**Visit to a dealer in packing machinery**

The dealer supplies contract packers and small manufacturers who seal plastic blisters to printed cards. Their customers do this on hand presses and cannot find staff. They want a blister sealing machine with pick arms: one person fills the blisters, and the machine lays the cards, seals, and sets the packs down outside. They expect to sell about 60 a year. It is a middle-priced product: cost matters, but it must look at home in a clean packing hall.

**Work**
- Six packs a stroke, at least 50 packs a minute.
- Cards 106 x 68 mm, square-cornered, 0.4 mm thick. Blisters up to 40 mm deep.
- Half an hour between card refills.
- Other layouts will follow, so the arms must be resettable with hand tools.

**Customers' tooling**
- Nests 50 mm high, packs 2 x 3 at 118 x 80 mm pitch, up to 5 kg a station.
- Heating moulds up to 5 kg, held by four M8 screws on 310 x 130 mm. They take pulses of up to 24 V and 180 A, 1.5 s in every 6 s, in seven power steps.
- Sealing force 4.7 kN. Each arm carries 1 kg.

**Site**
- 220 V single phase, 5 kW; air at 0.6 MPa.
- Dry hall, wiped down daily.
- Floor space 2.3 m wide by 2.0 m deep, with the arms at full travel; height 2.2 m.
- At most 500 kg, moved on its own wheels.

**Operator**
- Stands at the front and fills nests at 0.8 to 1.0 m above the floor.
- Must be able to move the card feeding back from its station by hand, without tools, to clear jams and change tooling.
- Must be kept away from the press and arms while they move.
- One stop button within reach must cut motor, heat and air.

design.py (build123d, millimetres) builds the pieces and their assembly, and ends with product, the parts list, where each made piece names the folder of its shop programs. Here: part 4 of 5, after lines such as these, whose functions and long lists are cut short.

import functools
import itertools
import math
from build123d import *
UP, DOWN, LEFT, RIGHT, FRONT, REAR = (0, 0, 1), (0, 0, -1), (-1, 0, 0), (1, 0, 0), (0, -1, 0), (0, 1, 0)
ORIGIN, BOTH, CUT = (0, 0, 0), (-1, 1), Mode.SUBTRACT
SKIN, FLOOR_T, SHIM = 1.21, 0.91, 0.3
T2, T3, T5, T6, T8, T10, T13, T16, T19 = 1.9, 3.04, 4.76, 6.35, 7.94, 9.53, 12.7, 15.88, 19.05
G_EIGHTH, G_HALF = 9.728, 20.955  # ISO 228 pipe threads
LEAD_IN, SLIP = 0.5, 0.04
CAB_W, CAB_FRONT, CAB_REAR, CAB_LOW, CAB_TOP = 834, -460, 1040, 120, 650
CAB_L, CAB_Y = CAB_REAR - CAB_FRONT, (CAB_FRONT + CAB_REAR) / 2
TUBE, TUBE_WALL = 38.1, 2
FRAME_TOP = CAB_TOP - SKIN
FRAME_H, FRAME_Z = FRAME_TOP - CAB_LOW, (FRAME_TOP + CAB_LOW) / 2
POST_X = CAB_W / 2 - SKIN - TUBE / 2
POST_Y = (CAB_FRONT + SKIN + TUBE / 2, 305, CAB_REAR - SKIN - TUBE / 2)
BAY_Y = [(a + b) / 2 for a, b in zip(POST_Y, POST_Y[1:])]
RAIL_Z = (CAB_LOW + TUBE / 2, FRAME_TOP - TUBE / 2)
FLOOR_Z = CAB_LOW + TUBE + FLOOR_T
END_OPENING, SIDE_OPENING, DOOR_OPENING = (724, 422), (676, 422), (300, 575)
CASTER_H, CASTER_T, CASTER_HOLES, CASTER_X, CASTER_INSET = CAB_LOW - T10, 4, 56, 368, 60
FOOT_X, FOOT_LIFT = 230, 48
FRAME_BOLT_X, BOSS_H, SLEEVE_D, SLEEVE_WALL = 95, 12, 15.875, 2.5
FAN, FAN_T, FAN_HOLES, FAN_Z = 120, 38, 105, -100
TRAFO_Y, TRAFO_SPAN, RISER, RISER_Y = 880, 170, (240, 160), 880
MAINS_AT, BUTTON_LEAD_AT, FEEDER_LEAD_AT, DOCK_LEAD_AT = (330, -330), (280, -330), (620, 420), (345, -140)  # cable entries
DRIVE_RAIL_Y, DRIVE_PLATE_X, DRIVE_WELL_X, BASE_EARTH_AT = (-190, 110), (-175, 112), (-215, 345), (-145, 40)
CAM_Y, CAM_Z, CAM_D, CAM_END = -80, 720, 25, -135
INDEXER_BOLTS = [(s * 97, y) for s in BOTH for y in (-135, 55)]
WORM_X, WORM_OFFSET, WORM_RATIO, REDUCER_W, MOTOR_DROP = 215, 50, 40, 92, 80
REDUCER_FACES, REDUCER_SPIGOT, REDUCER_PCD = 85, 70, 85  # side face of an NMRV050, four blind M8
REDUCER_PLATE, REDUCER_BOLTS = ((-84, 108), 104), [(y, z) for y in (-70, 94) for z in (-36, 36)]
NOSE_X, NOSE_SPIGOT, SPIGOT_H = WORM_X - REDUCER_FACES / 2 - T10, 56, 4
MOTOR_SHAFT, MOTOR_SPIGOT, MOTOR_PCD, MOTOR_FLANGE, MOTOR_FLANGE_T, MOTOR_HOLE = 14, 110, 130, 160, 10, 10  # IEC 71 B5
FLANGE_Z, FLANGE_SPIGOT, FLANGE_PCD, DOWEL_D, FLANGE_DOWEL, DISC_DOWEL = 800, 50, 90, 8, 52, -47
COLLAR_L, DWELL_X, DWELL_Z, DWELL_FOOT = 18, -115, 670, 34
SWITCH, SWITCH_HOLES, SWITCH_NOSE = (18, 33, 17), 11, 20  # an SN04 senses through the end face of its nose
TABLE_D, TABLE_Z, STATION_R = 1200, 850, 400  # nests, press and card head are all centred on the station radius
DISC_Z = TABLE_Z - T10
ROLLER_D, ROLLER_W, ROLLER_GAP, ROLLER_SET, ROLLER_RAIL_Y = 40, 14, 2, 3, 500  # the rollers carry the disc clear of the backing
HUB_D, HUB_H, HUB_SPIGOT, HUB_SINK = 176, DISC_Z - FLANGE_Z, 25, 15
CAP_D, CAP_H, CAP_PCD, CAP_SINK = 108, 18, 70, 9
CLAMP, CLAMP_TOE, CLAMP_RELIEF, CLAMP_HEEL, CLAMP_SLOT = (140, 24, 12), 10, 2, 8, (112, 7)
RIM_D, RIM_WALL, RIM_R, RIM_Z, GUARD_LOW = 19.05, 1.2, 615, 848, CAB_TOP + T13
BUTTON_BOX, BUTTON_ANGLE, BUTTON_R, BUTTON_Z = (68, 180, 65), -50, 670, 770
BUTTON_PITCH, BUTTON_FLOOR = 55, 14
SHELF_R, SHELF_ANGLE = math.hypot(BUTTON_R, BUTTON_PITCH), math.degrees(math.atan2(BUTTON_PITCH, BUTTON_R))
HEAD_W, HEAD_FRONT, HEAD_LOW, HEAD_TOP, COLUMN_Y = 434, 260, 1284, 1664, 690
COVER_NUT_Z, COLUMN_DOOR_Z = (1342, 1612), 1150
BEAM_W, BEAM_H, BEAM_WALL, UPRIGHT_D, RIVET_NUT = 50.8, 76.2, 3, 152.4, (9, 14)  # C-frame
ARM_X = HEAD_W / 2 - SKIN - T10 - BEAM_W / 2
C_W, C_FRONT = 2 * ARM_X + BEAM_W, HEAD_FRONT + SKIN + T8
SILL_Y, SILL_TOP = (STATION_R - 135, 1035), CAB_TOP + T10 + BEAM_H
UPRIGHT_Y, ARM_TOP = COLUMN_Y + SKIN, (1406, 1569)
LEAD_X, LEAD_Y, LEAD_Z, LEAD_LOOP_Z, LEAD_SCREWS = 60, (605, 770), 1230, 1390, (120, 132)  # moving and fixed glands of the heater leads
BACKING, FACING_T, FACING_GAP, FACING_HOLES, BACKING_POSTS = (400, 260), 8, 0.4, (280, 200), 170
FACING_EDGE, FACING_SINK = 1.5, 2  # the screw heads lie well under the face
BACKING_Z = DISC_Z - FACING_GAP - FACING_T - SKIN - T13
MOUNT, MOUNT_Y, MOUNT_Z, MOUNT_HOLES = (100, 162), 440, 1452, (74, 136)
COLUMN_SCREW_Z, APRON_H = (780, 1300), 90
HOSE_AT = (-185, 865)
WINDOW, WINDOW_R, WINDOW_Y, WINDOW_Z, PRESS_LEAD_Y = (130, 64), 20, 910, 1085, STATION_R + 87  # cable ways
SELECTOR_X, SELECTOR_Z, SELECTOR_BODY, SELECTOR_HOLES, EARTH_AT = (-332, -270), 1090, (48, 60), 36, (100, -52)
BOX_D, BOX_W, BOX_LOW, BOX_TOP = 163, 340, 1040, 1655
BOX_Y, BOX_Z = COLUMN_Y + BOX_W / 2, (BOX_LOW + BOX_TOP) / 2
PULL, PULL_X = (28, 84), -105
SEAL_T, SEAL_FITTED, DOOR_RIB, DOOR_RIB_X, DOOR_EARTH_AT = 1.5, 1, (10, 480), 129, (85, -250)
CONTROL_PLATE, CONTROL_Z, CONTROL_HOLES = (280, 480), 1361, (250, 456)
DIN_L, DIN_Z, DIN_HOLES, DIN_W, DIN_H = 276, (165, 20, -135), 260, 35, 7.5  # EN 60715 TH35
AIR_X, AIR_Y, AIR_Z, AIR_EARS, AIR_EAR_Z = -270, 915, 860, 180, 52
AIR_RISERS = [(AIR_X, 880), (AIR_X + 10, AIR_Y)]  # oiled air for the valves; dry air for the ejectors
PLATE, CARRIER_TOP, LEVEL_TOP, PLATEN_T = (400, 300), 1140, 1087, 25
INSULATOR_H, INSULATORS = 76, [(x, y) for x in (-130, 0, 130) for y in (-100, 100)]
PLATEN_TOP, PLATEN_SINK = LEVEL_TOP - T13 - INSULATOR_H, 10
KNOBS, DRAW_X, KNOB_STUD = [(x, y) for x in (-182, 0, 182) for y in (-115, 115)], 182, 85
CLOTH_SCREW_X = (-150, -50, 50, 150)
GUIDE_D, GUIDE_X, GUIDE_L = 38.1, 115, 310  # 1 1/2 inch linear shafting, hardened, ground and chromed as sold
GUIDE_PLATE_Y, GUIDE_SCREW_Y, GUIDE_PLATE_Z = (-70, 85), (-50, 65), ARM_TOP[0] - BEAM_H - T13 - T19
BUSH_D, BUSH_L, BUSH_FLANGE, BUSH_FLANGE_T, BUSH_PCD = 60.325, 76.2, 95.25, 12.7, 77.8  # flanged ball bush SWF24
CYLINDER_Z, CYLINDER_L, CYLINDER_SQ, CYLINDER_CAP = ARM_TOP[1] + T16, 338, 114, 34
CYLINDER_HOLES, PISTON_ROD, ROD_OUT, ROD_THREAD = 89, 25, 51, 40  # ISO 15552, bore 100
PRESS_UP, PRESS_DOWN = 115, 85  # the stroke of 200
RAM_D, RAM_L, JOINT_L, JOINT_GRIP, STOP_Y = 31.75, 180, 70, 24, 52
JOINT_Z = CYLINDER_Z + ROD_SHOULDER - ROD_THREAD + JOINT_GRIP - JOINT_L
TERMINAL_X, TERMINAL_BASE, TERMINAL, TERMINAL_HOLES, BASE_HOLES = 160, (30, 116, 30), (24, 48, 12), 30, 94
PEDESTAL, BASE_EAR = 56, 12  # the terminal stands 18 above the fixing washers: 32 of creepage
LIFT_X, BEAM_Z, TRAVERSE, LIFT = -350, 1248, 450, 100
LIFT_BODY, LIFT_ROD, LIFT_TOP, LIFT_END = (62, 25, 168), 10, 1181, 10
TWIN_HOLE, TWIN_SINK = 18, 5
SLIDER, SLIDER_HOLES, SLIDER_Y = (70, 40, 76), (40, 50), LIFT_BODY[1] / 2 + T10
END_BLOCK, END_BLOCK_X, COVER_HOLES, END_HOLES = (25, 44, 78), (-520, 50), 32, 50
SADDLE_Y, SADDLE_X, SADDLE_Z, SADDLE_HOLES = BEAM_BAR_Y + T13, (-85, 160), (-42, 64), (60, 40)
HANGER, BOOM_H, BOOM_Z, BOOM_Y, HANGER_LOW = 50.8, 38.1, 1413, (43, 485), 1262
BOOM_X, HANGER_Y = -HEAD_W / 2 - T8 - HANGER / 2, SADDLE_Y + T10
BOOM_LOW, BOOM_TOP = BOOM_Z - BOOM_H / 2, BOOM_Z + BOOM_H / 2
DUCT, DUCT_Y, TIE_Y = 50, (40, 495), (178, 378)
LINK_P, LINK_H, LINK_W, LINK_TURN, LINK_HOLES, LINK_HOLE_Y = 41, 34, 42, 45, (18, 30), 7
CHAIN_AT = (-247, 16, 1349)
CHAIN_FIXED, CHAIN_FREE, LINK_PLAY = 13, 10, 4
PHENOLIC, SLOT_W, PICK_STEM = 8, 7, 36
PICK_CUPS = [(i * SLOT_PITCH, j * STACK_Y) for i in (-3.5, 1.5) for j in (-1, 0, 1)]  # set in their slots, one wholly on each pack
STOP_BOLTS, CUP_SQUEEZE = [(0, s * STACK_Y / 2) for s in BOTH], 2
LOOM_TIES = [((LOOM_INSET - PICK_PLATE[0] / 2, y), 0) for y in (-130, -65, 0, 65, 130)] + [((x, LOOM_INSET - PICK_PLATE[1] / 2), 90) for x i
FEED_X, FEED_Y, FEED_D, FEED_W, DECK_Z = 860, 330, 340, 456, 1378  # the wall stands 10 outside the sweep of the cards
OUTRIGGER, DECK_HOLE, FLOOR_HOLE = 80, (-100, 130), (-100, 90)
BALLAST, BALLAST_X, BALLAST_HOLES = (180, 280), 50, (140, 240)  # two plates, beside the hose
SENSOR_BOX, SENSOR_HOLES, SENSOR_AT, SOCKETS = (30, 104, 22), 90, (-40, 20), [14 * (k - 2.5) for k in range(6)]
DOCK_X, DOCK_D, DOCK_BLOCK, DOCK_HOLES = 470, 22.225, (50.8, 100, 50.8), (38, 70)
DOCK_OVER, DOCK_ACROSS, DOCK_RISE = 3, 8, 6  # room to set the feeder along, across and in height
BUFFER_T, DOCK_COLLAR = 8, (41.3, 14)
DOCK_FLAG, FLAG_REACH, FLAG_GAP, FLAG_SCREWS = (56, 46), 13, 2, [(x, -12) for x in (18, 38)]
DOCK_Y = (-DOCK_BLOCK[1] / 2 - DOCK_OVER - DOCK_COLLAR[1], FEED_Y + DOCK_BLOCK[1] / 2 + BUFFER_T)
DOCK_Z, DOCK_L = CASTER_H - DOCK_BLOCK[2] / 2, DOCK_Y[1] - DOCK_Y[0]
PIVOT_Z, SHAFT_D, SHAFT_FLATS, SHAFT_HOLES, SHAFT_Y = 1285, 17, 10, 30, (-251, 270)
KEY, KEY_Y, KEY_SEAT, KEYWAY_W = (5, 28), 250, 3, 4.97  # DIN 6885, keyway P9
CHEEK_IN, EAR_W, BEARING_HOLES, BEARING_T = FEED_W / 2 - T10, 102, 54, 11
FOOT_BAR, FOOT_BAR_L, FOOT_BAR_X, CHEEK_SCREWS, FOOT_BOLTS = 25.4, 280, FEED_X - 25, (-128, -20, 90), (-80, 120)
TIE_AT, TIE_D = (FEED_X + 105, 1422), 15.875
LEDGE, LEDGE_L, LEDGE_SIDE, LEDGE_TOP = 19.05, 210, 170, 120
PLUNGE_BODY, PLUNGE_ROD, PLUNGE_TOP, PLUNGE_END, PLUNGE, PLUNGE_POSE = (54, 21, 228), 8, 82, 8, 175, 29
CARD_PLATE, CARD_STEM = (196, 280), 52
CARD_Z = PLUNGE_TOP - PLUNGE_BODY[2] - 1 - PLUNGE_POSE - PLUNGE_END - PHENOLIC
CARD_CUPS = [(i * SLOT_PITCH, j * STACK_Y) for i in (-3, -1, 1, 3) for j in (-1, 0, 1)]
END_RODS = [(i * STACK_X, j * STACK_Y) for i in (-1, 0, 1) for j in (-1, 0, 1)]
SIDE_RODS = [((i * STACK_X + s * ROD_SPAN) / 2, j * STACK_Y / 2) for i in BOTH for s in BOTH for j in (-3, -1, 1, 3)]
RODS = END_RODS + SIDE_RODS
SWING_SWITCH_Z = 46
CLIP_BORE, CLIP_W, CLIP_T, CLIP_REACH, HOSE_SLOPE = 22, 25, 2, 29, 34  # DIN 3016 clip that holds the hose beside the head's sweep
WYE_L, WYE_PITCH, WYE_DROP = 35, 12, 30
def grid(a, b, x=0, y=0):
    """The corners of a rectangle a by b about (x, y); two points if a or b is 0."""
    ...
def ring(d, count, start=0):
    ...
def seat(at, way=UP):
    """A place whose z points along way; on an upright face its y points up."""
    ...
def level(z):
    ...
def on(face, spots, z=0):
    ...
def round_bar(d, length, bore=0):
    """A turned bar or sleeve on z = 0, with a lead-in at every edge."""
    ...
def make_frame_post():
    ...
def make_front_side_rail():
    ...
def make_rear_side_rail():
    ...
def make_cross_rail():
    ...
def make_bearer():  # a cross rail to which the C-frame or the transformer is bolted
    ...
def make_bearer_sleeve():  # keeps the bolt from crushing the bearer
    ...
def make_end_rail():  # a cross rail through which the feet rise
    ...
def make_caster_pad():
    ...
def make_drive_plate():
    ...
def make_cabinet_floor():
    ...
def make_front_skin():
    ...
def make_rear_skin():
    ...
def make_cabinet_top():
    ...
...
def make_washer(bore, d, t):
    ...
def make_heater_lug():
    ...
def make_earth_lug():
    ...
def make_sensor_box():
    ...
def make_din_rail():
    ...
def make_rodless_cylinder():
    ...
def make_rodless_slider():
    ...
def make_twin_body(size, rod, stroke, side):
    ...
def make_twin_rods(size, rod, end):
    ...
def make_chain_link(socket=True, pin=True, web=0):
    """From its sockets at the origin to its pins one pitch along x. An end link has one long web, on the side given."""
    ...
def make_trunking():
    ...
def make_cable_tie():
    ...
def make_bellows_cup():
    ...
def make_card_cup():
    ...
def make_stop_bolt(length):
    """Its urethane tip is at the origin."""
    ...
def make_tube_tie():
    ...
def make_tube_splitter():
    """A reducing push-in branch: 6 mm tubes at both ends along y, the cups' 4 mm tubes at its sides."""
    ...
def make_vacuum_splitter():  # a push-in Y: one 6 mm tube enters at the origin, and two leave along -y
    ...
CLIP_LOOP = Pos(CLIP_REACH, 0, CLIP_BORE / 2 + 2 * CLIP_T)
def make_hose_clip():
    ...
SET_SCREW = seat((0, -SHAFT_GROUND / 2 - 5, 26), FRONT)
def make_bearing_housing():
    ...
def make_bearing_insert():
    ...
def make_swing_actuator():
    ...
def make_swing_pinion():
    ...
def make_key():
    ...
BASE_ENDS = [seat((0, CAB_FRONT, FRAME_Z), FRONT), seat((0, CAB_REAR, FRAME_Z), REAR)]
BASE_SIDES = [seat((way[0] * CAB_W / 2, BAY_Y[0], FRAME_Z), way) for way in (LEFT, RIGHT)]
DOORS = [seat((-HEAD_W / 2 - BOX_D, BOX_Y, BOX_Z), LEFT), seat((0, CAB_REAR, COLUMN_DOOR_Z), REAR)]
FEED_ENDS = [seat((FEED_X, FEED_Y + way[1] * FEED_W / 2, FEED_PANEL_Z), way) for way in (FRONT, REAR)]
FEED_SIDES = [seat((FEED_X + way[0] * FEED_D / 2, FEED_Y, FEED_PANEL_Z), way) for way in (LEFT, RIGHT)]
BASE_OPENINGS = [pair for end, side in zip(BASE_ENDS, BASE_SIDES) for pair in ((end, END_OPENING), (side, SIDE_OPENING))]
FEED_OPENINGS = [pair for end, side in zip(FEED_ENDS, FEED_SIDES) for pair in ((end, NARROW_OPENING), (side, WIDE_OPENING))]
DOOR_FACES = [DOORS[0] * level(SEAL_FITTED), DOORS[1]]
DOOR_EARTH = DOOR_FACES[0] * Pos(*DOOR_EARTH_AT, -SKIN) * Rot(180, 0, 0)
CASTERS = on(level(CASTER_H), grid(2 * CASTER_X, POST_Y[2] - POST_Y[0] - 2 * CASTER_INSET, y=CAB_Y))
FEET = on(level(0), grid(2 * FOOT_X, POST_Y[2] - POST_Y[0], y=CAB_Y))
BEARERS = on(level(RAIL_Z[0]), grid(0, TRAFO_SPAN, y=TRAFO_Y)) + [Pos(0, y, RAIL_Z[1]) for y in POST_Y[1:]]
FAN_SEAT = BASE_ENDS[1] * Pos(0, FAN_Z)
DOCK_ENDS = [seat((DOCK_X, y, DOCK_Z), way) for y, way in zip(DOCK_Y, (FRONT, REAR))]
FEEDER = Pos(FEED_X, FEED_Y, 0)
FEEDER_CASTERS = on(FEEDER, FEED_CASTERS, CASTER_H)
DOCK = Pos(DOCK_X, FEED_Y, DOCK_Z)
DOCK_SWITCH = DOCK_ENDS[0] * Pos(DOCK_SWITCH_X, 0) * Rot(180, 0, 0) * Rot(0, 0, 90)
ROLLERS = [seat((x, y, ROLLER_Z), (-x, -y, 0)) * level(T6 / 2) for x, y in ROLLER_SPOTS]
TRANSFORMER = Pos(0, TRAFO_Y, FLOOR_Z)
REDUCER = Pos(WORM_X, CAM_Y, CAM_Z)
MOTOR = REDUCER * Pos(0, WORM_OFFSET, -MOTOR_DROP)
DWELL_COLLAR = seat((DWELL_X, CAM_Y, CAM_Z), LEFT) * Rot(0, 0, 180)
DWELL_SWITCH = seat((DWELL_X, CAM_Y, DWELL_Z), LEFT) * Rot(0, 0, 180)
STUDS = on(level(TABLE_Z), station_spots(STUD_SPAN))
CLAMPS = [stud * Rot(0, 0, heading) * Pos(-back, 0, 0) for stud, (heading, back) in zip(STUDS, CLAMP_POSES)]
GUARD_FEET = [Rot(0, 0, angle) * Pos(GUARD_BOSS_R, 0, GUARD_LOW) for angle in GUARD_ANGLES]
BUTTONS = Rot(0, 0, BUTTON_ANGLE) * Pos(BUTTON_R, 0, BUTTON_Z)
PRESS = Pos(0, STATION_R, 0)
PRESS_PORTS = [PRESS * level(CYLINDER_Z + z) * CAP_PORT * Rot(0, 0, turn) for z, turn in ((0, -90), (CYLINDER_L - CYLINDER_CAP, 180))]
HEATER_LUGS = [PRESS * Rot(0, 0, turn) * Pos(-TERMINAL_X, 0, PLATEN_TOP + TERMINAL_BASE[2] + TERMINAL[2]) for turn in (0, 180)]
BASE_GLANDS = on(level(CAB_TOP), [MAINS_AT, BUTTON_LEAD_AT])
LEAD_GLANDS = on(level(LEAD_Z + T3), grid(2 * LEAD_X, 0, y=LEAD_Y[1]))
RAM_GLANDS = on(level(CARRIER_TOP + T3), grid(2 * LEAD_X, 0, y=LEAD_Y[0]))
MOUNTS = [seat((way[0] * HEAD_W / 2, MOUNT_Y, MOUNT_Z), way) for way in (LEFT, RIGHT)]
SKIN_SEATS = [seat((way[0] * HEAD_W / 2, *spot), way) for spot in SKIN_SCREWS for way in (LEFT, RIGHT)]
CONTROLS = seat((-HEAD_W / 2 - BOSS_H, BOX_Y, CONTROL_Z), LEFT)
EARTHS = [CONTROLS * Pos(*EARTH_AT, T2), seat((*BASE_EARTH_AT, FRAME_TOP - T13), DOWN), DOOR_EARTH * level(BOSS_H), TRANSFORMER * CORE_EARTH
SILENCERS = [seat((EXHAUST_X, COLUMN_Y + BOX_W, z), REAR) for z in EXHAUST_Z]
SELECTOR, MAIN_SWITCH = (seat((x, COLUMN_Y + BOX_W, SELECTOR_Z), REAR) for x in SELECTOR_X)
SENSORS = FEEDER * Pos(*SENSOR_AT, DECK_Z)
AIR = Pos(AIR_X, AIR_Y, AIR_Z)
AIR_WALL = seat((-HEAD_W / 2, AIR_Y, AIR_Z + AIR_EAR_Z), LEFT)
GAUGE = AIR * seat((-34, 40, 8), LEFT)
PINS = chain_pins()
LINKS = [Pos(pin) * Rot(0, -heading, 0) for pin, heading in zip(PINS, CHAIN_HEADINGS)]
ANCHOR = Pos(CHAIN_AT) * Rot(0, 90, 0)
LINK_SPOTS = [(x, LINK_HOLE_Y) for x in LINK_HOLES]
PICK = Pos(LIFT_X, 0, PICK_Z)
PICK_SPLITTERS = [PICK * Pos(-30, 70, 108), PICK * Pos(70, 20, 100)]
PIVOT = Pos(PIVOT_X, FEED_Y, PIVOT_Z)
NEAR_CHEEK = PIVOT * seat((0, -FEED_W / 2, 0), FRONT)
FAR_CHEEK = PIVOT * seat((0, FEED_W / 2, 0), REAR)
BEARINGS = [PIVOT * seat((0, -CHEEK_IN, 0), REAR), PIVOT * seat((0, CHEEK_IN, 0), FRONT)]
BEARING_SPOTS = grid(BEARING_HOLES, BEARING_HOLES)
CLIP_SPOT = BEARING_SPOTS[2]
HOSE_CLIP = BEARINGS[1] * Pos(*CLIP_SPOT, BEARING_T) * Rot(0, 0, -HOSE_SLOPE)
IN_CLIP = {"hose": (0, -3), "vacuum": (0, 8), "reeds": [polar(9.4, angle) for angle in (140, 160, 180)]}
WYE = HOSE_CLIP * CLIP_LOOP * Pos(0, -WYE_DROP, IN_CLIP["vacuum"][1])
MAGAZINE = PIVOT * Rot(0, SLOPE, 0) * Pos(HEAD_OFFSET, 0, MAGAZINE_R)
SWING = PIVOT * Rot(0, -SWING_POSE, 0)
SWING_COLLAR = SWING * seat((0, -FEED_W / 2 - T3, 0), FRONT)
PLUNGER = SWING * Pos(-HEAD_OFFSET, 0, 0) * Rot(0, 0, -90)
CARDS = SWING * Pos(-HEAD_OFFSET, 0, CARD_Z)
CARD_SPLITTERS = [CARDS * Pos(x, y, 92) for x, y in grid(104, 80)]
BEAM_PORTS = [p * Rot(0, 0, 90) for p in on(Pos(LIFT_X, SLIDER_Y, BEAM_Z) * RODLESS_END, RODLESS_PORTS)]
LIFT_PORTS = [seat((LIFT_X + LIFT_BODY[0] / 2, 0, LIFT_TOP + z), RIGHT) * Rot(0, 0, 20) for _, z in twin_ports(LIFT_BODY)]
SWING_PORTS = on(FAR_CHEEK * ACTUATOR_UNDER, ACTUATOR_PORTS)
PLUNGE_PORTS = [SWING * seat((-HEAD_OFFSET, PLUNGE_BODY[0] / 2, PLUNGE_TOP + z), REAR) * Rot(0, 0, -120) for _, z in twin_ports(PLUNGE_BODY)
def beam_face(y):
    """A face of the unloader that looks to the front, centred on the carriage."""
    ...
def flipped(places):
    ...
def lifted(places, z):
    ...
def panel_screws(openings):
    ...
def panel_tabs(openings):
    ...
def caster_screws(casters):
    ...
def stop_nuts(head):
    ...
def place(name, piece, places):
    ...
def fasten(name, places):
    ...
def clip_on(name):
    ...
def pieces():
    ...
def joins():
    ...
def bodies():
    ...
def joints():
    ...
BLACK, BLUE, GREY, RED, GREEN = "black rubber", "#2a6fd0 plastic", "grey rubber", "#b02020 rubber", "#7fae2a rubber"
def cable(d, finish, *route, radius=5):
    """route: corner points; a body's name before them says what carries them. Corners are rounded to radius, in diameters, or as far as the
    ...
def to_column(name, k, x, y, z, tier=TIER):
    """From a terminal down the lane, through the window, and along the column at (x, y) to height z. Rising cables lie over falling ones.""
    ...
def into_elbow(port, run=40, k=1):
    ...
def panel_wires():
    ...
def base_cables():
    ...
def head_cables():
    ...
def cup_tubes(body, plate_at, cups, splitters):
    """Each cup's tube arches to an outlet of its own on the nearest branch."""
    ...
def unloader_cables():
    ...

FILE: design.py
def feeder_cables():
    def by_clip(spot, *heights):
        """Points on the line through a spot in the clip's loop, so far up the hose."""
        return [HOSE_CLIP * CLIP_LOOP * Pos(spot[0], y, spot[1]) for y in heights]

    floor, deck, arch, mouth = FEEDER * Pos(*FLOOR_HOLE), FEEDER * Pos(*DECK_HOLE), 220, -25
    tail = ["feeder", *by_clip(IN_CLIP["hose"], mouth, -110)]
    switch = NEAR_CHEEK * Pos(0, SWING_SWITCH_Z + SWITCH[1] - SWITCH_NOSE, T3 + 8)
    reeds = PLUNGER * Pos(-PLUNGE_BODY[0] / 2, 0, PLUNGE_TOP - 45)

    def to_deck(aside):
        """Out of the base, in a loop that lets the feeder roll, and up through its cabinet."""
        shift = Pos(aside, aside, aside)
        return [*(shift * Pos(p) for p in ((200, *FEEDER_LEAD_AT), (520, *FEEDER_LEAD_AT), (560, 760, 380))), "feeder",
                *(shift * p for p in (floor * Pos(-20, 560, 30), floor * level(30), floor * level(400), deck * level(1200), deck * level(1432)))]

    def by_pivot(*points):
        return [PIVOT * Pos(p) for p in points]

    def into_branch(branch):
        return ["card head", branch * Pos(0, 70, 0), branch * Pos(0, 20, 0)]

    def socket(y, side=-1):
        at = SENSORS * Pos(side * SENSOR_BOX[0] / 2, y, SENSOR_BOX[2] / 2)
        return [at, at * Pos(side * 50, 0)]

    return [
        cable(16, BLACK, *to_column("Valve manifold", 2, 100, 862, FEEDER_LEAD_AT[1]), *to_deck(0), *by_clip(IN_CLIP["hose"], arch, mouth), radius=3.4),
        cable(6, BLACK, *to_column("Vacuum ejectors", 1, 80, 874, FEEDER_LEAD_AT[1]), *to_deck(-7.7), *by_clip(IN_CLIP["vacuum"], arch), WYE, radius=8),
        # Each row of cups hangs on a slack loop, which reaches both the nest and the magazine
        *[cable(6, BLACK, "feeder", *on(WYE, [(s * WYE_PITCH / 2, -WYE_L - run) for run in (0, 50)]), *by_pivot(*slack), *into_branch(branch), radius=8)
          for s, branch, slack in zip(BOTH, CARD_SPLITTERS[1::2], ([(20, 255, -145), (0, 215, -195)], [(25, 260, -150), (55, 215, -185)]))],
        cable(5, GREY, *to_column("PLC", 4, 100, 880, FEEDER_LEAD_AT[1]), *to_deck(7.7), *socket(0, 1)[::-1], radius=10),
        *[cable(4, BLACK, *tail, PIVOT * Pos(-72, 120, -100), "swing arm", *into_elbow(port), radius=10) for port in PLUNGE_PORTS],
        *[cable(6, BLACK, "card head", a * Pos(0, 20, 0), a * Pos(0, 40, 0), b * Pos(0, -20, 0)) for a, b in zip(CARD_SPLITTERS[::2], CARD_SPLITTERS[1::2])],
        *cup_tubes("card head", CARDS, CARD_CUPS, CARD_SPLITTERS),
        *[cable(6, BLACK, *tail, port * level(85), port * level(14), radius=8) for port in SWING_PORTS],
        cable(3, GREY, "feeder", *socket(SOCKETS[0]), *by_pivot((245, -150, 107), (148, -195, 80), (108, -240, 75), (68, -240, 110)),
              switch * Pos(0, 62, 0), switch, radius=10),
        *[cable(3, GREY, "feeder", *socket(SOCKETS[3 + k]), *by_pivot((250, 150 + 5 * k, 107), (205, 180 + 5 * k, 55)),
                *on(FAR_CHEEK, [(-170, 0), (-100, 0)], 25 * k), radius=10) for k in (1, 2)],  # the swing actuator's reed switches
        *[cable(3, BLACK, "feeder", *socket(SOCKETS[k]), *by_pivot((240, 140 + 4 * k, 148)), *by_clip(spot, arch, -35), *by_pivot((-60, 115 + 4 * k, -95)),
                "swing arm", *on(reeds, [(-50, 0), (0, 0)], 3 * k), radius=14) for k, spot in enumerate(IN_CLIP["reeds"], 1)],
    ]


def cables():
    return panel_wires() + base_cables() + head_cables() + unloader_cables() + feeder_cables()


if __name__ == "__main__":
    assembly = Compound(children=[
        *place("Frame post", make_frame_post(), [Pos(s * POST_X, y, FRAME_Z) for s in BOTH for y in POST_Y]),  # Frame post
        *place("Front side rail", make_front_side_rail(), [Pos(s * POST_X, BAY_Y[0], z) for z in RAIL_Z for s in BOTH]),  # Front side rail
        *place("Rear side rail", make_rear_side_rail(), [Pos(s * POST_X, BAY_Y[1], z) for z in RAIL_Z for s in BOTH]),  # Rear side rail
        *place("End rail", make_end_rail(), [Pos(0, y, RAIL_Z[0]) for y in POST_Y[::2]]),  # End rail
        *place("Cross rail", make_cross_rail(), [Pos(0, y, RAIL_Z[1]) for y in (POST_Y[0], *DRIVE_RAIL_Y, ROLLER_RAIL_Y)]),  # Cross rail
        *place("Bearer", make_bearer(), BEARERS),  # Bearer
        *place("Bearer sleeve", make_bearer_sleeve(), [p for bearer in BEARERS for p in on(bearer, grid(2 * FRAME_BOLT_X, 0))]),  # Bearer sleeve
        *place("Caster pad", make_caster_pad(),
               [p * turn for p, turn in zip(CASTERS, (level(T10) * Rot(0, 180, 0), Rot(0, 0, 180), level(0), level(T10) * Rot(180, 0, 0)))]),  # Caster pad
        *place("Drive plate", make_drive_plate(), level(FRAME_TOP - T13)),  # Drive plate
        *place("Cabinet floor", make_cabinet_floor(), Pos(0, CAB_Y, CAB_LOW + TUBE)),  # Cabinet floor
        *place("Dock lug", make_dock_lug(), [seat((DOCK_X, y, DOCK_Z), FRONT) for y in (DOCK_Y[0], DOCK_Y[1] + T6)]),  # Dock lug
        *place("Front skin", make_front_skin(), Pos(0, CAB_Y, CAB_LOW)),  # Front skin
        *place("Rear skin", make_rear_skin(), Pos(0, CAB_Y, CAB_LOW) * Rot(0, 0, 180)),  # Rear skin
        *place("Cabinet top", make_cabinet_top(), level(FRAME_TOP)),  # Cabinet top
        *place("Panel tab", make_panel_tab(), panel_tabs([*BASE_OPENINGS, (DOORS[1], DOOR_OPENING)])),  # Panel tab
        *place("End panel", make_end_panel(), BASE_ENDS[0] * level(-SKIN)),  # End panel
        *place("Fan panel", make_fan_panel(), BASE_ENDS[1] * level(-SKIN)),  # Fan panel
        *place("Fan", make_fan(), FAN_SEAT * level(-SKIN - FAN_T)),  # Fan
        *fasten("Fan screw", on(FAN_SEAT, grid(FAN_HOLES, FAN_HOLES))),  # Fan screw
        *fasten("Fan nut", flipped(on(FAN_SEAT, grid(FAN_HOLES, FAN_HOLES), -SKIN - FAN_T))),  # Fan nut
        *place("Vent panel", make_vent_panel(), lifted(BASE_SIDES, -SKIN)),  # Vent panel
        *fasten("Panel screw", panel_screws(BASE_OPENINGS)),  # Panel screw
        *place("Caster", make_caster(), CASTERS),  # Caster
        *place("Caster wheel", make_caster_wheel(), CASTERS),  # Caster wheel
        *fasten("Caster screw", caster_screws(CASTERS)),  # Caster screw
        *place("Foot", make_foot(), lifted(FEET, FOOT_LIFT)),  # Foot
        *fasten("Foot nut", flipped(lifted(FEET, CASTER_H))),  # Foot nut
        *place("Gland", make_gland(), BASE_GLANDS + LEAD_GLANDS + flipped([BUTTONS]) + RAM_GLANDS),  # Gland
        *fasten("Gland nut", flipped(lifted(BASE_GLANDS, -SKIN) + lifted(LEAD_GLANDS + RAM_GLANDS, -T3))),  # Gland nut
        *place("Cable grommet", make_grommet(22, 14), flipped(on(level(BOX_LOW), AIR_RISERS) + [Pos(*DOCK_LEAD_AT, CAB_LOW + TUBE)])),  # Cable grommet
        *place("Hose grommet", make_grommet(34, 29),
               [seat((CAB_W / 2, *FEEDER_LEAD_AT), RIGHT), *on(level(HEAD_TOP), [HOSE_AT, (0, PRESS_LEAD_Y)])]),  # Hose grommet
        *place("Edge grommet", make_edge_grommet(*WINDOW), seat((-HEAD_W / 2, WINDOW_Y, WINDOW_Z), LEFT)),  # Edge grommet
        *place("Riser grommet", make_edge_grommet(*RISER), Pos(0, RISER_Y, CAB_TOP)),  # Riser grommet
        *place("Transformer", make_transformer(), TRANSFORMER),  # Transformer
        *fasten("Transformer bolt", on(level(FLOOR_Z + 6), grid(2 * FRAME_BOLT_X, TRAFO_SPAN, y=TRAFO_Y))),  # Transformer bolt
        *fasten("Transformer nut", flipped(on(level(CAB_LOW), grid(2 * FRAME_BOLT_X, TRAFO_SPAN, y=TRAFO_Y)))),  # Transformer nut

        *place("Indexer housing", make_indexer_housing(), level(FRAME_TOP)),  # Indexer housing
        *place("Indexer turret", make_indexer_turret(), level(FRAME_TOP)),  # Indexer turret
        *place("Indexer cam", make_indexer_cam(), level(FRAME_TOP)),  # Indexer cam
        *fasten("Indexer screw", on(level(FRAME_TOP + 15), INDEXER_BOLTS)),  # Indexer screw
        *place("Reducer case", make_reducer_case(), REDUCER),  # Reducer case
        *place("Reducer wheel", make_reducer_wheel(), REDUCER),  # Reducer wheel
        *place("Reducer worm", make_reducer_worm(), MOTOR),  # Reducer worm
        *place("Reducer plate", make_reducer_plate(), level(FRAME_TOP) * cam_face(NOSE_X)),  # Reducer plate
        *fasten("Reducer plate screw", on(REDUCER * REDUCER_FACE, ring(REDUCER_PCD, 4, 45), T10)),  # Reducer plate screw
        *fasten("Reducer screw", on(level(FRAME_TOP) * cam_face(NOSE_X), REDUCER_BOLTS, T10)),  # Reducer screw
        *place("Motor stator", make_motor_stator(), MOTOR),  # Motor stator
        *place("Motor rotor", make_motor_rotor(), MOTOR),  # Motor rotor
        *fasten("Motor screw", flipped(on(MOTOR, ring(MOTOR_PCD, 4, 45), -MOTOR_FLANGE_T))),  # Motor screw
        *place("Dwell collar", make_dwell_collar(), DWELL_COLLAR),  # Dwell collar
        *fasten("Dwell flag", DWELL_COLLAR * seat((0, (CAM_D - SLIP) / 2 + 10, COLLAR_L / 2), REAR)),  # Dwell flag
        *place("Dwell bracket", make_dwell_bracket(), Pos(DWELL_X, CAM_Y, FRAME_TOP)),  # Dwell bracket
        *fasten("Dwell bracket screw", on(level(FRAME_TOP + T3), grid(0, 20, DWELL_X - DWELL_FOOT, CAM_Y))),  # Dwell bracket screw
        *place("Dwell switch", make_proximity_switch(), DWELL_SWITCH),  # Dwell switch
        *fasten("Dwell switch screw", on(DWELL_SWITCH, grid(SWITCH_HOLES, 0), SWITCH[2])),  # Dwell switch screw

        *place("Table hub", make_table_hub(), level(FLANGE_Z)),  # Table hub
        *fasten("Hub screw", on(level(DISC_Z - HUB_SINK), ring(FLANGE_PCD, 6))),  # Hub screw
        *place("Flange dowel", make_flange_dowel(), Pos(0, FLANGE_DOWEL, FLANGE_Z)),  # Flange dowel
        *fasten("Disc dowel", Pos(0, DISC_DOWEL, TABLE_Z - 25)),  # Disc dowel
        *place("Table disc", make_table_disc(), level(DISC_Z)),  # Table disc
        *place("Roller stand", make_roller_stand(), lifted(ROLLERS, -T6)),  # Roller stand
        *place("Roller stud", make_roller_stud(), ROLLERS),  # Roller stud
        *place("Roller wheel", make_roller_wheel(), ROLLERS),  # Roller wheel
        *fasten("Roller nut", flipped(lifted(ROLLERS, -T6))),  # Roller nut
        *place("Hub cap", make_hub_cap(), level(TABLE_Z)),  # Hub cap
        *fasten("Cap screw", on(level(TABLE_Z + CAP_H - CAP_SINK), ring(CAP_PCD, 6, 30))),  # Cap screw
        *place("Mould clamp", make_mould_clamp(), CLAMPS),  # Mould clamp
        *fasten("Clamp stud", lifted(STUDS, 26)),  # Clamp stud
        *fasten("Wing nut", lifted(STUDS, CLAMP[2])),  # Wing nut
        *fasten("Heel screw", [p * Pos(CLAMP_HEEL, 0, 20) for p in CLAMPS]),  # Heel screw
        *place("Guard boss", make_guard_boss(), lifted(GUARD_FEET, -T13)),  # Guard boss
        *place("Guard skirt", make_guard_skirt(), level(GUARD_LOW)),  # Guard skirt
        *place("Guard rim", make_guard_rim(), level(RIM_Z)),  # Guard rim
        *place("Guard bracket", make_guard_bracket(), GUARD_FEET),  # Guard bracket
        *fasten("Guard screw", lifted(GUARD_FEET, T6)),  # Guard screw
        *place("Button shelf", make_button_shelf(), [Rot(0, 0, BUTTON_ANGLE + s * SHELF_ANGLE) * Pos(SHELF_R, 0, BUTTON_Z) for s in BOTH]),  # Button shelf
        *place("Button base", make_button_base(), BUTTONS),  # Button base
        *place("Button lid", make_button_lid(), BUTTONS),  # Button lid
        *place("Stop button", make_button(40, 32), BUTTONS * Pos(0, BUTTON_PITCH, BUTTON_BOX[2])),  # Stop button
        *place("Start button", make_button(22, 21), on(BUTTONS, [(0, 0), (0, -BUTTON_PITCH)], BUTTON_BOX[2])),  # Start button
        *fasten("Button box screw", flipped(on(BUTTONS, grid(0, 2 * BUTTON_PITCH), -T5))),  # Button box screw

        *place("Sill foot", make_sill_foot(), [Pos(0, y, CAB_TOP) for y in POST_Y[1:]]),  # Sill foot
        *place("Sill", make_sill(), on(Pos(0, sum(SILL_Y) / 2, SILL_TOP - BEAM_H / 2), grid(2 * ARM_X, 0))),  # Sill
        *place("Upright", make_upright(), on(Pos(0, UPRIGHT_Y + UPRIGHT_D / 2, (SILL_TOP + ARM_TOP[1]) / 2), grid(2 * ARM_X, 0))),  # Upright
        *place("Head arm", make_head_arm(), [Pos(s * ARM_X, (C_FRONT + UPRIGHT_Y) / 2, z - BEAM_H / 2) for z in ARM_TOP for s in BOTH]),  # Head arm
        *place("Backing post", make_backing_post(), on(PRESS, grid(2 * ARM_X, BACKING_POSTS), (SILL_TOP + BACKING_Z) / 2)),  # Backing post
        *place("Backing plate", make_backing_plate(), PRESS * level(BACKING_Z)),  # Backing plate
        *place("Backing shim", make_backing_shim(), PRESS * level(BACKING_Z + T13)),  # Backing shim
        *place("Backing facing", make_backing_facing(), PRESS * level(BACKING_Z + T13 + SKIN)),  # Backing facing
        *fasten("Facing screw", on(PRESS, grid(*FACING_HOLES), DISC_Z - FACING_GAP - FACING_SINK)),  # Facing screw
        *place("Cylinder plate", make_cylinder_plate(), PRESS * level(ARM_TOP[1])),  # Cylinder plate
        *place("Guide pad", make_guide_pad(), on(PRESS, grid(2 * ARM_X, 0), GUIDE_PLATE_Z + T19)),  # Guide pad
        *place("Guide plate", make_guide_plate(), PRESS * level(GUIDE_PLATE_Z)),  # Guide plate
        *fasten("Guide plate screw", flipped(on(PRESS, guide_screw_spots(), GUIDE_PLATE_Z))),  # Guide plate screw
        *place("Lead plate", make_lead_plate(), Pos(0, LEAD_Y[1], LEAD_Z)),  # Lead plate
        *place("Nose bar", make_nose_bar(), on(seat((0, C_FRONT, sum(COVER_NUT_Z) / 2), FRONT), grid(2 * ARM_X, 0))),  # Nose bar
        *place("Mount pad", make_mount_pad(), lifted(MOUNTS, -SKIN - T10)),  # Mount pad
        *place("Skin pad", make_skin_pad(), lifted(SKIN_SEATS, -SKIN - T10)),  # Skin pad
        *fasten("Sill bolt", [Pos(s * FRAME_BOLT_X, y, CAB_TOP + T10) for s in BOTH for y in POST_Y[1:]]),  # Sill bolt
        *fasten("Sill nut", [seat((s * FRAME_BOLT_X, y, FRAME_TOP - TUBE), DOWN) for s in BOTH for y in POST_Y[1:]]),  # Sill nut

        *place("Column skin", make_column_skin(), Pos(0, COLUMN_Y, CAB_TOP)),  # Column skin
        *place("Column lid", make_column_lid(), Pos(0, COLUMN_Y, HEAD_TOP - SKIN)),  # Column lid
        *place("Head hood", make_head_hood(), Pos(0, COLUMN_Y, HEAD_LOW)),  # Head hood
        *fasten("Skin screw", SKIN_SEATS),  # Skin screw
        *place("Column front", make_column_front(), seat((0, UPRIGHT_Y, CAB_TOP), FRONT)),  # Column front
        *place("Column apron", make_column_apron(), seat((0, UPRIGHT_Y, CAB_TOP), FRONT)),  # Column apron
        *place("Rivet nut", round_bar(*RIVET_NUT, 6),
               [seat((s * ARM_X, UPRIGHT_Y + RIVET_NUT[1], z), FRONT) for s in BOTH for z in COLUMN_SCREW_Z]),  # Rivet nut
        *fasten("Column screw", [seat((s * ARM_X, COLUMN_Y, z), FRONT) for s in BOTH for z in COLUMN_SCREW_Z]),  # Column screw
        *place("Head cover", make_head_cover(), seat((0, HEAD_FRONT + SKIN, HEAD_LOW), FRONT)),  # Head cover
        *fasten("Cover stud", [seat((s * ARM_X, HEAD_FRONT - 7, z), FRONT) for s in BOTH for z in COVER_NUT_Z]),  # Cover stud
        *fasten("Cover nut", [seat((s * ARM_X, HEAD_FRONT, z), FRONT) for s in BOTH for z in COVER_NUT_Z]),  # Cover nut
        *place("Control box", make_control_box(), Pos(-HEAD_W / 2, BOX_Y, BOX_Z)),  # Control box
        *place("Box roof", make_box_roof(), Pos(-HEAD_W / 2, BOX_Y, BOX_TOP - SKIN)),  # Box roof
        *place("Box floor", make_box_floor(), Pos(-HEAD_W / 2, BOX_Y, BOX_LOW)),  # Box floor
        *place("Wall boss", round_bar(16, BOSS_H, 6),
               on(CONTROLS, grid(*CONTROL_HOLES), -BOSS_H) + on(AIR_WALL, grid(AIR_EARS, 0)) + [DOOR_EARTH]),  # Wall boss
        *place("Door frame", make_door_frame(), DOORS[0] * level(-SKIN - T6)),  # Door frame
        *place("Door seal", make_door_seal(), DOORS[0] * level(-SKIN)),  # Door seal
        *place("Door", make_door(), lifted(DOOR_FACES, -SKIN)),  # Door
        *place("Door rib", make_door_rib(), [DOOR_FACES[0] * Pos(s * DOOR_RIB_X - T3 / 2, 0, -SKIN) * Rot(0, 90, 0) for s in BOTH]),  # Door rib
        *place("Door pull", make_door_pull(), [door * Pos(PULL_X, 0, 0) for door in DOOR_FACES]),  # Door pull
        *fasten("Door screw", panel_screws((face, DOOR_OPENING) for face in DOOR_FACES)),  # Door screw
        *place("Control plate", make_control_plate(), CONTROLS),  # Control plate
        *fasten("Control plate screw", on(CONTROLS, grid(*CONTROL_HOLES), T2)),  # Control plate screw
        *place("DIN rail", make_din_rail(), on(CONTROLS, [(0, z) for z in DIN_Z], T2)),  # DIN rail
        *fasten("Rail screw", on(CONTROLS, din_spots(), T2 + 1)),  # Rail screw
        *fasten("Rail nut", flipped(on(CONTROLS, din_spots()))),  # Rail nut
        *clip_on("PLC"),  # PLC
        *clip_on("Power supply"),  # Power supply
        *clip_on("Safety relay"),  # Safety relay
        *clip_on("Breaker"),  # Breaker
        *clip_on("Contactor"),  # Contactor
        *clip_on("Second contactor"),  # Second contactor
        *clip_on("Heat breaker"),  # Heat breaker
        *clip_on("Heat monitor"),  # Heat monitor
        *clip_on("Heat relay"),  # Heat relay
        *clip_on("Drive breaker"),  # Drive breaker
        *clip_on("Control breaker"),  # Control breaker
        *clip_on("Terminal strip"),  # Terminal strip
        *clip_on("Inverter"),  # Inverter
        *clip_on("Valve manifold"),  # Valve manifold
        *clip_on("Vacuum ejectors"),  # Vacuum ejectors
        *place("Silencer", make_silencer(), SILENCERS),  # Silencer
        *fasten("Silencer nut", flipped(lifted(SILENCERS, -SKIN))),  # Silencer nut
        *fasten("Earth nut", flipped(on(CONTROLS, [EARTH_AT]))),  # Earth nut
        *place("Earth lock washer", make_washer(6.4, 11, 0.6), EARTHS),  # Earth lock washer
        *place("Earth lug", make_earth_lug(), lifted(EARTHS, 0.6)),  # Earth lug
        *fasten("Earth screw", lifted(EARTHS, 1.6)),  # Earth screw
        *place("Tap selector", make_cam_switch(), SELECTOR),  # Tap selector
        *place("Main switch", make_cam_switch(), MAIN_SWITCH),  # Main switch
        *fasten("Selector screw", [p for face in (SELECTOR, MAIN_SWITCH) for p in on(face, grid(SELECTOR_HOLES, SELECTOR_HOLES))]),  # Selector screw
        *place("Touch screen", make_touch_screen(), MOUNTS[1]),  # Touch screen
        *fasten("Screen screw", on(MOUNTS[1], grid(*MOUNT_HOLES), T6)),  # Screen screw
        *place("Air unit", make_air_unit(), AIR),  # Air unit
        *place("Air knob", make_air_knob(), AIR * Pos(0, 40, 34)),  # Air knob
        *place("Air gauge", make_air_gauge(), GAUGE),  # Air gauge
        *place("Gauge dial", round_bar(48, 2), GAUGE * level(30)),  # Gauge dial
        *place("Air elbow", make_fitting(G_HALF), AIR * AIR_OUT),  # Air elbow
        *place("Air inlet", make_fitting(G_HALF, elbow=False), AIR * AIR_IN),  # Air inlet
        *place("Dry air fitting", make_fitting(G_EIGHTH, elbow=False), AIR * DRY_PORT),  # Dry air fitting
        *fasten("Air unit screw", on(AIR_WALL, grid(AIR_EARS, 0), BOSS_H + 3)),  # Air unit screw

        *place("Press cylinder", make_press_cylinder(), PRESS * level(CYLINDER_Z)),  # Press cylinder
        *place("Cylinder cap", make_cylinder_cap(), PRESS * level(CYLINDER_Z + CYLINDER_L - CYLINDER_CAP)),  # Cylinder cap
        *place("Press piston", make_press_piston(), PRESS * level(CYLINDER_Z)),  # Press piston
        *place("Press elbow", make_fitting(G_HALF), PRESS_PORTS),  # Press elbow
        *fasten("Cylinder screw", flipped(on(PRESS, grid(CYLINDER_HOLES, CYLINDER_HOLES), ARM_TOP[1]))),  # Cylinder screw
        *place("Guide bush", make_guide_bush(), on(PRESS, grid(2 * GUIDE_X, 0), GUIDE_PLATE_Z)),  # Guide bush
        *fasten("Bush screw", flipped(on(PRESS, bush_screw_spots(), GUIDE_PLATE_Z - BUSH_FLANGE_T))),  # Bush screw
        *place("Floating joint", make_floating_joint(), PRESS * level(JOINT_Z)),  # Floating joint
        *fasten("Joint nut", [PRESS * level(z) for z in (JOINT_Z + JOINT_L, CARRIER_TOP + RAM_L)]),  # Joint nut
        *place("Ram", make_ram(), PRESS * level(CARRIER_TOP)),  # Ram
        *place("Guide rod", make_guide_rod(), on(PRESS, grid(2 * GUIDE_X, 0), CARRIER_TOP)),  # Guide rod
        *place("Carrier plate", make_carrier_plate(), PRESS * level(CARRIER_TOP - T13)),  # Carrier plate
        *fasten("Rod screw", flipped(on(PRESS, [(0, 0), *grid(2 * GUIDE_X, 0)], CARRIER_TOP - T13))),  # Rod screw
        *place("Lead bracket", make_lead_bracket(), PRESS * level(CARRIER_TOP)),  # Lead bracket
        *fasten("Lead bracket screw", on(PRESS, lead_screw_spots(), CARRIER_TOP + T3)),  # Lead bracket screw
        *fasten("Stop rod", PRESS * Pos(0, STOP_Y, CARRIER_TOP - T13 + 320)),  # Stop rod
        *fasten("Stop lock nut", PRESS * Pos(0, STOP_Y, CARRIER_TOP)),  # Stop lock nut
        *fasten("Stop nut", [PRESS * Pos(0, STOP_Y, GUIDE_PLATE_Z + T19 + PRESS_DOWN + k * NUT_H[12]) for k in (0, 1)]),  # Stop nut
        *place("Levelling knob", make_knob(KNOB_STUD), on(PRESS, KNOBS, LEVEL_TOP)),  # Levelling knob
        *fasten("Draw bolt", on(PRESS, grid(2 * DRAW_X, 0), CARRIER_TOP)),  # Draw bolt
        *place("Levelling plate", make_levelling_plate(), PRESS * level(LEVEL_TOP - T13)),  # Levelling plate
        *place("Insulator", make_insulator(), on(PRESS, INSULATORS, PLATEN_TOP)),  # Insulator
        *fasten("Insulator top screw", on(PRESS, INSULATORS, LEVEL_TOP)),  # Insulator top screw
        *place("Platen", make_platen(), PRESS * level(PLATEN_TOP - PLATEN_T)),  # Platen
        *fasten("Insulator screw", flipped(on(PRESS, INSULATORS, PLATEN_TOP - PLATEN_T + PLATEN_SINK))),  # Insulator screw
        *fasten("Cloth screw",
               [PRESS * seat((x, way[1] * PLATE[1] / 2, PLATEN_TOP - PLATEN_T / 2), way) for way in (FRONT, REAR) for x in CLOTH_SCREW_X]),  # Cloth screw
        *place("Terminal base", make_terminal_base(), on(PRESS, grid(2 * TERMINAL_X, 0), PLATEN_TOP)),  # Terminal base
        *place("Terminal washer", make_washer(6.4, 18, 1.6), on(PRESS, grid(2 * TERMINAL_X, BASE_HOLES), PLATEN_TOP + BASE_EAR)),  # Terminal washer
        *fasten("Terminal base screw", on(PRESS, grid(2 * TERMINAL_X, BASE_HOLES), PLATEN_TOP + BASE_EAR + 1.6)),  # Terminal base screw
        *place("Heater terminal", make_heater_terminal(), on(PRESS, grid(2 * TERMINAL_X, 0), PLATEN_TOP + TERMINAL_BASE[2])),  # Heater terminal
        *fasten("Terminal screw", on(PRESS, grid(2 * TERMINAL_X, TERMINAL_HOLES), PLATEN_TOP + TERMINAL_BASE[2] + TERMINAL[2])),  # Terminal screw
        *place("Heater lug", make_heater_lug(), HEATER_LUGS),  # Heater lug
        *place("Lug washer", make_washer(8.4, 18, 2), lifted(HEATER_LUGS, 2)),  # Lug washer
        *fasten("Lug bolt", lifted(HEATER_LUGS, 4)),  # Lug bolt

        *place("Boom plate", make_boom_plate(), MOUNTS[0]),  # Boom plate
        *fasten("Boom screw", on(MOUNTS[0], grid(*MOUNT_HOLES), T8)),  # Boom screw
        *place("Boom", make_boom(), Pos(BOOM_X, sum(BOOM_Y) / 2, BOOM_Z)),  # Boom
        *place("Boom cap", make_boom_cap(), seat((BOOM_X, BOOM_Y[0], BOOM_Z), FRONT)),  # Boom cap
        *place("Hanger", make_hanger(), Pos(BOOM_X, HANGER_Y + HANGER / 2, (HANGER_LOW + BOOM_LOW) / 2)),  # Hanger
        *place("Gusset", make_gusset(), seat((BOOM_X - T6 / 2, HANGER_Y + HANGER, BOOM_LOW), RIGHT)),  # Gusset
        *place("Saddle plate", make_saddle_plate(), beam_face(HANGER_Y)),  # Saddle plate
        *place("Chain lug", make_chain_lug(), Pos(CHAIN_AT) * seat((-LINK_H / 2 - T5, 0, 0), RIGHT)),  # Chain lug
        *place("Trunking", make_trunking(), Pos(BOOM_X, DUCT_Y[0], BOOM_TOP)),  # Trunking
        *place("Cable tie", make_cable_tie(), [Pos(BOOM_X, y, BOOM_Z + DUCT / 2) for y in TIE_Y]),  # Cable tie
        *place("Beam bar", make_beam_bar(), beam_face(SADDLE_Y)),  # Beam bar
        *fasten("Saddle screw", flipped(on(beam_face(HANGER_Y), grid(*SADDLE_HOLES)))),  # Saddle screw
        *place("Rodless cylinder", make_rodless_cylinder(), Pos(LIFT_X, SLIDER_Y, BEAM_Z)),  # Rodless cylinder
        *place("Rodless slider", make_rodless_slider(), Pos(LIFT_X, SLIDER_Y, BEAM_Z)),  # Rodless slider
        *place("Beam elbow", make_fitting(G_EIGHTH), BEAM_PORTS),  # Beam elbow
        *fasten("Beam screw", flipped(on(beam_face(SADDLE_Y), end_block_spots(END_HOLES)))),  # Beam screw
        *place("Beam cover", make_beam_cover(), Pos(LIFT_X, 0, BEAM_Z)),  # Beam cover
        *fasten("Beam cover screw", on(beam_face(SLIDER_Y + 2 - T3), end_block_spots(COVER_HOLES))),  # Beam cover screw
        *place("Lift plate", make_lift_plate(), beam_face(SLIDER_Y)),  # Lift plate
        *place("Chain bracket", make_chain_bracket(), Pos(LIFT_X, SLIDER_Y - T10, BEAM_Z)),  # Chain bracket
        *fasten("Slider screw", [beam_face(SLIDER_Y) * Pos(x, z, T10 + T3 * (z > 0)) for x, z in grid(*SLIDER_HOLES)]),  # Slider screw
        *place("Lift cylinder", make_twin_body(LIFT_BODY, LIFT_ROD, LIFT, RIGHT), Pos(LIFT_X, 0, LIFT_TOP)),  # Lift cylinder
        *place("Lift rods", make_twin_rods(LIFT_BODY, LIFT_ROD, LIFT_END), PICK * level(PHENOLIC)),  # Lift rods
        *place("Lift elbow", make_fitting(5), LIFT_PORTS),  # Lift elbow
        *fasten("Lift screw", on(beam_face(TWIN_SINK - LIFT_BODY[1] / 2), twin_spots(LIFT_BODY, LIFT_TOP - BEAM_Z))),  # Lift screw
        *place("Pick plate", make_pick_plate(), PICK),  # Pick plate
        *fasten("Pick plate screw", flipped(on(PICK, grid(LIFT_BODY[0] - 12, 0)))),  # Pick plate screw
        *place("Pick cup", make_bellows_cup(), on(PICK, PICK_CUPS)),  # Pick cup
        *fasten("Pick cup nut", on(PICK, PICK_CUPS, PHENOLIC)),  # Pick cup nut
        *place("Pick stop", make_stop_bolt(40), on(PICK, STOP_BOLTS, CUP_SQUEEZE - PICK_STEM)),  # Pick stop
        *place("Tube tie", make_tube_tie(), [PICK * Pos(*spot) * Rot(0, 0, turn) for spot, turn in LOOM_TIES]),  # Tube tie
        *place("Pick splitter", make_tube_splitter(), PICK_SPLITTERS),  # Pick splitter
        *place("Chain anchor", make_chain_link(socket=False, web=-1), ANCHOR),  # Chain anchor
        *place("Chain link", make_chain_link(), LINKS),  # Chain link
        *place("Chain end", make_chain_link(pin=False, web=-1), Pos(PINS[-1])),  # Chain end
        *fasten("Chain anchor screw", on(ANCHOR, LINK_SPOTS, 3 - LINK_H / 2)),  # Chain anchor screw
        *place("Chain end nut", make_fastener("CLINCH M4"), flipped(on(Pos(PINS[-1]), LINK_SPOTS, -LINK_H / 2 - T3))),  # Chain end nut
        *fasten("Chain end screw", on(Pos(PINS[-1]), LINK_SPOTS, 3 - LINK_H / 2)),  # Chain end screw

        *place("Dock bar", make_dock_bar(), seat((DOCK_X, DOCK_Y[0], DOCK_Z), REAR)),  # Dock bar
        *place("Dock buffer", make_washer(21.5, 38, BUFFER_T), DOCK_ENDS[1] * level(-BUFFER_T)),  # Dock buffer
        *place("Dock collar", make_dock_collar(), DOCK_ENDS[0] * level(-DOCK_OVER - DOCK_COLLAR[1])),  # Dock collar
        *place("Dock switch", make_proximity_switch(), DOCK_SWITCH),  # Dock switch
        *fasten("Dock switch screw", on(DOCK_SWITCH, grid(SWITCH_HOLES, 0), SWITCH[2])),  # Dock switch screw
        *fasten("Dock bar screw", lifted(DOCK_ENDS, T6)),  # Dock bar screw
        *place("Dock block", make_dock_block(), DOCK),  # Dock block
        *place("Dock flag", make_dock_flag(), DOCK * FLAG_SEAT),  # Dock flag
        *fasten("Dock flag screw", on(DOCK * FLAG_SEAT, FLAG_SCREWS, T6)),  # Dock flag screw
        *fasten("Dock block screw", on(Pos(DOCK_X, FEED_Y, CAB_LOW), grid(*DOCK_HOLES))),  # Dock block screw
        *place("Dock knob", make_knob(30), Pos(DOCK_X, FEED_Y, DOCK_Z + DOCK_D / 2)),  # Dock knob
        *place("Feeder floor", make_feeder_floor(), FEEDER * level(CASTER_H)),  # Feeder floor
        *place("Feeder caster", make_caster(), FEEDER_CASTERS),  # Feeder caster
        *place("Feeder wheel", make_caster_wheel(), FEEDER_CASTERS),  # Feeder wheel
        *fasten("Feeder caster screw", caster_screws(FEEDER_CASTERS)),  # Feeder caster screw
        *place("Feeder ballast", make_feeder_ballast(), [FEEDER * Pos(BALLAST_X, 0, CAB_LOW + k * T19) for k in (0, 1)]),  # Feeder ballast
        *fasten("Ballast screw", on(FEEDER, grid(*BALLAST_HOLES, x=BALLAST_X), CAB_LOW + 2 * T19)),  # Ballast screw
        *place("Feeder skin", make_feeder_skin(), [FEEDER * level(CAB_LOW) * Rot(0, 0, turn) for turn in (0, 180)]),  # Feeder skin
        *place("Feeder tab", make_feeder_tab(), panel_tabs(FEED_OPENINGS)),  # Feeder tab
        *place("Feeder deck", make_feeder_deck(), FEEDER * level(DECK_Z - T6)),  # Feeder deck
        *place("Floor grommet", make_grommet(40, 33, T10), FEEDER * Pos(*FLOOR_HOLE, CAB_LOW)),  # Floor grommet
        *place("Deck grommet", make_grommet(40, 33, T6), FEEDER * Pos(*DECK_HOLE, DECK_Z)),  # Deck grommet
        *place("Narrow panel", make_narrow_panel(), lifted(FEED_ENDS, -SKIN)),  # Narrow panel
        *place("Wide panel", make_wide_panel(), lifted(FEED_SIDES, -SKIN)),  # Wide panel
        *fasten("Feeder panel screw", panel_screws(FEED_OPENINGS)),  # Feeder panel screw
        *place("Sensor box", make_sensor_box(), SENSORS),  # Sensor box
        *fasten("Sensor box screw", on(SENSORS, grid(0, SENSOR_HOLES), SENSOR_BOX[2])),  # Sensor box screw
        *place("Foot bar", make_foot_bar(), on(Pos(FOOT_BAR_X, FEED_Y, DECK_Z + FOOT_BAR / 2), grid(0, 2 * CHEEK_IN - FOOT_BAR))),  # Foot bar
        *fasten("Foot bar screw", on(FEEDER, foot_bolt_spots(), DECK_Z + FOOT_BAR)),  # Foot bar screw
        *place("Cheek", make_cheek(), [NEAR_CHEEK * level(-depth) for depth in (T10, FEED_W)]),  # Cheek
        *fasten("Cheek screw", on(NEAR_CHEEK, cheek_spots()) + flipped(on(NEAR_CHEEK, cheek_spots(), -FEED_W))),  # Cheek screw
        *place("Tie bar", make_tie_bar(), seat((TIE_AT[0], FEED_Y - CHEEK_IN, TIE_AT[1]), REAR)),  # Tie bar
        *place("Ledge", make_ledge(), on(MAGAZINE, grid(0, 2 * CHEEK_IN - LEDGE), -LEDGE / 2)),  # Ledge
        *place("Magazine plate", make_magazine_plate(), MAGAZINE),  # Magazine plate
        *fasten("Magazine screw", on(MAGAZINE, grid(LEDGE_TOP, 2 * CHEEK_IN - LEDGE), T10)),  # Magazine screw
        *place("Magazine rod", make_magazine_rod(), on(MAGAZINE, RODS, T10)),  # Magazine rod
        *place("Card tab", make_card_tab(), on(MAGAZINE, END_RODS, -SHIM)),  # Card tab
        *fasten("Magazine rod screw", flipped(on(MAGAZINE, END_RODS, -SHIM) + on(MAGAZINE, SIDE_RODS))),  # Magazine rod screw
        *place("Bearing housing", make_bearing_housing(), BEARINGS),  # Bearing housing
        *place("Bearing insert", make_bearing_insert(), BEARINGS),  # Bearing insert
        *fasten("Bearing set screw", [bearing * SET_SCREW for bearing in BEARINGS]),  # Bearing set screw
        *fasten("Bearing bolt", [NEAR_CHEEK * Pos(x, z, T3 * (z > 0)) for x, z in BEARING_SPOTS]),  # Bearing bolt
        *fasten("Bearing nut", on(BEARINGS[0], BEARING_SPOTS, BEARING_T)),  # Bearing nut
        *place("Swing actuator", make_swing_actuator(), FAR_CHEEK),  # Swing actuator
        *place("Swing pinion", make_swing_pinion(), SWING * seat((0, FEED_W / 2, 0), REAR) * Rot(0, 0, 180)),  # Swing pinion
        *place("Swing fitting", make_fitting(G_EIGHTH, elbow=False), SWING_PORTS),  # Swing fitting
        *place("Hose clip", make_hose_clip(), HOSE_CLIP),  # Hose clip
        *fasten("Actuator screw", [BEARINGS[1] * Pos(*spot, BEARING_T + CLIP_T * (spot == CLIP_SPOT)) for spot in BEARING_SPOTS]),  # Actuator screw
        *place("Switch plate", make_switch_plate(), NEAR_CHEEK),  # Switch plate
        *place("Swing switch", make_proximity_switch(), NEAR_CHEEK * Pos(0, SWING_SWITCH_Z, T3)),  # Swing switch
        *fasten("Swing switch screw", on(NEAR_CHEEK, grid(SWITCH_HOLES, 0, y=SWING_SWITCH_Z), T3 + SWITCH[2])),  # Swing switch screw
        *place("Swing shaft", make_swing_shaft(), SWING),  # Swing shaft
        *place("Key", make_key(), SWING * seat((SHAFT_D / 2 - KEY_SEAT, KEY_Y, 0), RIGHT)),  # Key
        *place("Swing collar", make_swing_collar(), SWING_COLLAR),  # Swing collar
        *fasten("Swing flag", SWING_COLLAR * seat((0, SHAFT_D / 2 + 10, COLLAR_L / 2), REAR)),  # Swing flag
        *place("Swing plate", make_swing_plate(), SWING * seat((-SHAFT_FLATS / 2, 0, 0), LEFT)),  # Swing plate
        *fasten("Shaft screw", on(SWING * seat((SHAFT_FLATS / 2, 0, 0), RIGHT), grid(SHAFT_HOLES, 0))),  # Shaft screw
        *place("Plunge cylinder", make_twin_body(PLUNGE_BODY, PLUNGE_ROD, PLUNGE, LEFT), PLUNGER * level(PLUNGE_TOP)),  # Plunge cylinder
        *place("Plunge rods", make_twin_rods(PLUNGE_BODY, PLUNGE_ROD, PLUNGE_END), PLUNGER * level(CARD_Z + PHENOLIC)),  # Plunge rods
        *place("Plunge elbow", make_fitting(5), PLUNGE_PORTS),  # Plunge elbow
        *fasten("Plunge screw", on(PLUNGER * seat((0, TWIN_SINK - PLUNGE_BODY[1] / 2, 0), FRONT), twin_spots(PLUNGE_BODY, PLUNGE_TOP))),  # Plunge screw
        *place("Card plate", make_card_plate(), CARDS),  # Card plate
        *fasten("Card plate screw", flipped(on(CARDS, grid(0, PLUNGE_BODY[0] - 12)))),  # Card plate screw
        *place("Card cup", make_card_cup(), on(CARDS, CARD_CUPS)),  # Card cup
        *fasten("Card cup nut", on(CARDS, CARD_CUPS, PHENOLIC)),  # Card cup nut
        *place("Card stop", make_stop_bolt(55), on(CARDS, STOP_BOLTS, CUP_SQUEEZE - CARD_STEM)),  # Card stop
        *fasten("Stop bolt nut", stop_nuts(PICK) + stop_nuts(CARDS)),  # Stop bolt nut
        *place("Card splitter", make_tube_splitter(), CARD_SPLITTERS),  # Card splitter
        *place("Vacuum splitter", make_vacuum_splitter(), WYE),  # Vacuum splitter
    ])

    product = {
        "name": "Rotary blister sealing machine with card feeder and unloading arm",
        "yearly": 60,
        "pieces": pieces(),
        "bodies": bodies(),
        "joins": joins(),
        "joints": joints(),
        "loops": [{"between": [f"link {CHAIN_FREE}", "carriage"], "at": PINS[-1], "axis": FRONT}],
        "stops": [
            {"joint": "press", "at": -PRESS_UP, "between": ["Press piston-1", "Cylinder cap-1"]},
            {"joint": "press", "at": PRESS_DOWN, "between": ["Stop nut-1", "Guide plate-1"]},
            {"joint": "traverse", "at": 0, "between": ["Rodless slider-1", "Rodless cylinder-1"]},
            {"joint": "traverse", "at": TRAVERSE, "between": ["Rodless slider-1", "Rodless cylinder-1"]},
            {"joint": "lift", "at": 0, "between": ["Lift rods-1", "Lift cylinder-1"]},
            {"joint": "lift", "at": LIFT, "between": ["Lift rods-1", "Lift cylinder-1"]},
            {"joint": "plunge", "at": -PLUNGE_POSE, "between": ["Plunge rods-1", "Plunge cylinder-1"]},
            {"joint": "plunge", "at": PLUNGE - PLUNGE_POSE, "between": ["Plunge rods-1", "Plunge cylinder-1"]},
            {"joint": "dock", "at": 0, "between": ["Dock block-1", "Dock buffer-1"]},
            {"joint": "dock", "at": FEED_Y, "between": ["Dock block-1", "Dock collar-1"]},
        ],
        "couples": [
            # One turn of the cam moves the table one station; the cam's dwell is left out of the ratio
            {"follows": "cam shaft", "drive": "table", "ratio": 4, "between": ["Indexer cam-1", "Indexer turret-1"], "unit": True},
            {"follows": "motor", "drive": "cam shaft", "ratio": WORM_RATIO, "between": ["Reducer worm-1", "Reducer wheel-1"], "unit": True},
        ],
        "drives": [
            # At 40 Hz the motor gives the cam 68 N m, which is 115 at the table in mid-index; the clutch slips at 75, which is 128 there;
            # the air drives, at 0.6 MPa, are rated on the rod side or less friction, and peak on the full bore
            {"joint": "table", "by": ["Motor stator-1", "Motor rotor-1"], "rated": 100, "peak": 125, "speed": 56, "brake": True},
            {"joint": "press", "by": ["Press cylinder-1", "Press piston-1"], "rated": 4400, "peak": 4700, "speed": 250},
            {"joint": "traverse", "by": ["Rodless cylinder-1", "Rodless slider-1"], "rated": 260, "peak": 290, "speed": 520},
            {"joint": "lift", "by": ["Lift cylinder-1", "Lift rods-1"], "rated": 280, "peak": 375, "speed": 250},
            {"joint": "swing", "by": ["Swing actuator-1", "Swing pinion-1"], "rated": 17, "peak": 20, "speed": 165},
            {"joint": "plunge", "by": ["Plunge cylinder-1", "Plunge rods-1"], "rated": 180, "peak": 240, "speed": 250},
        ],
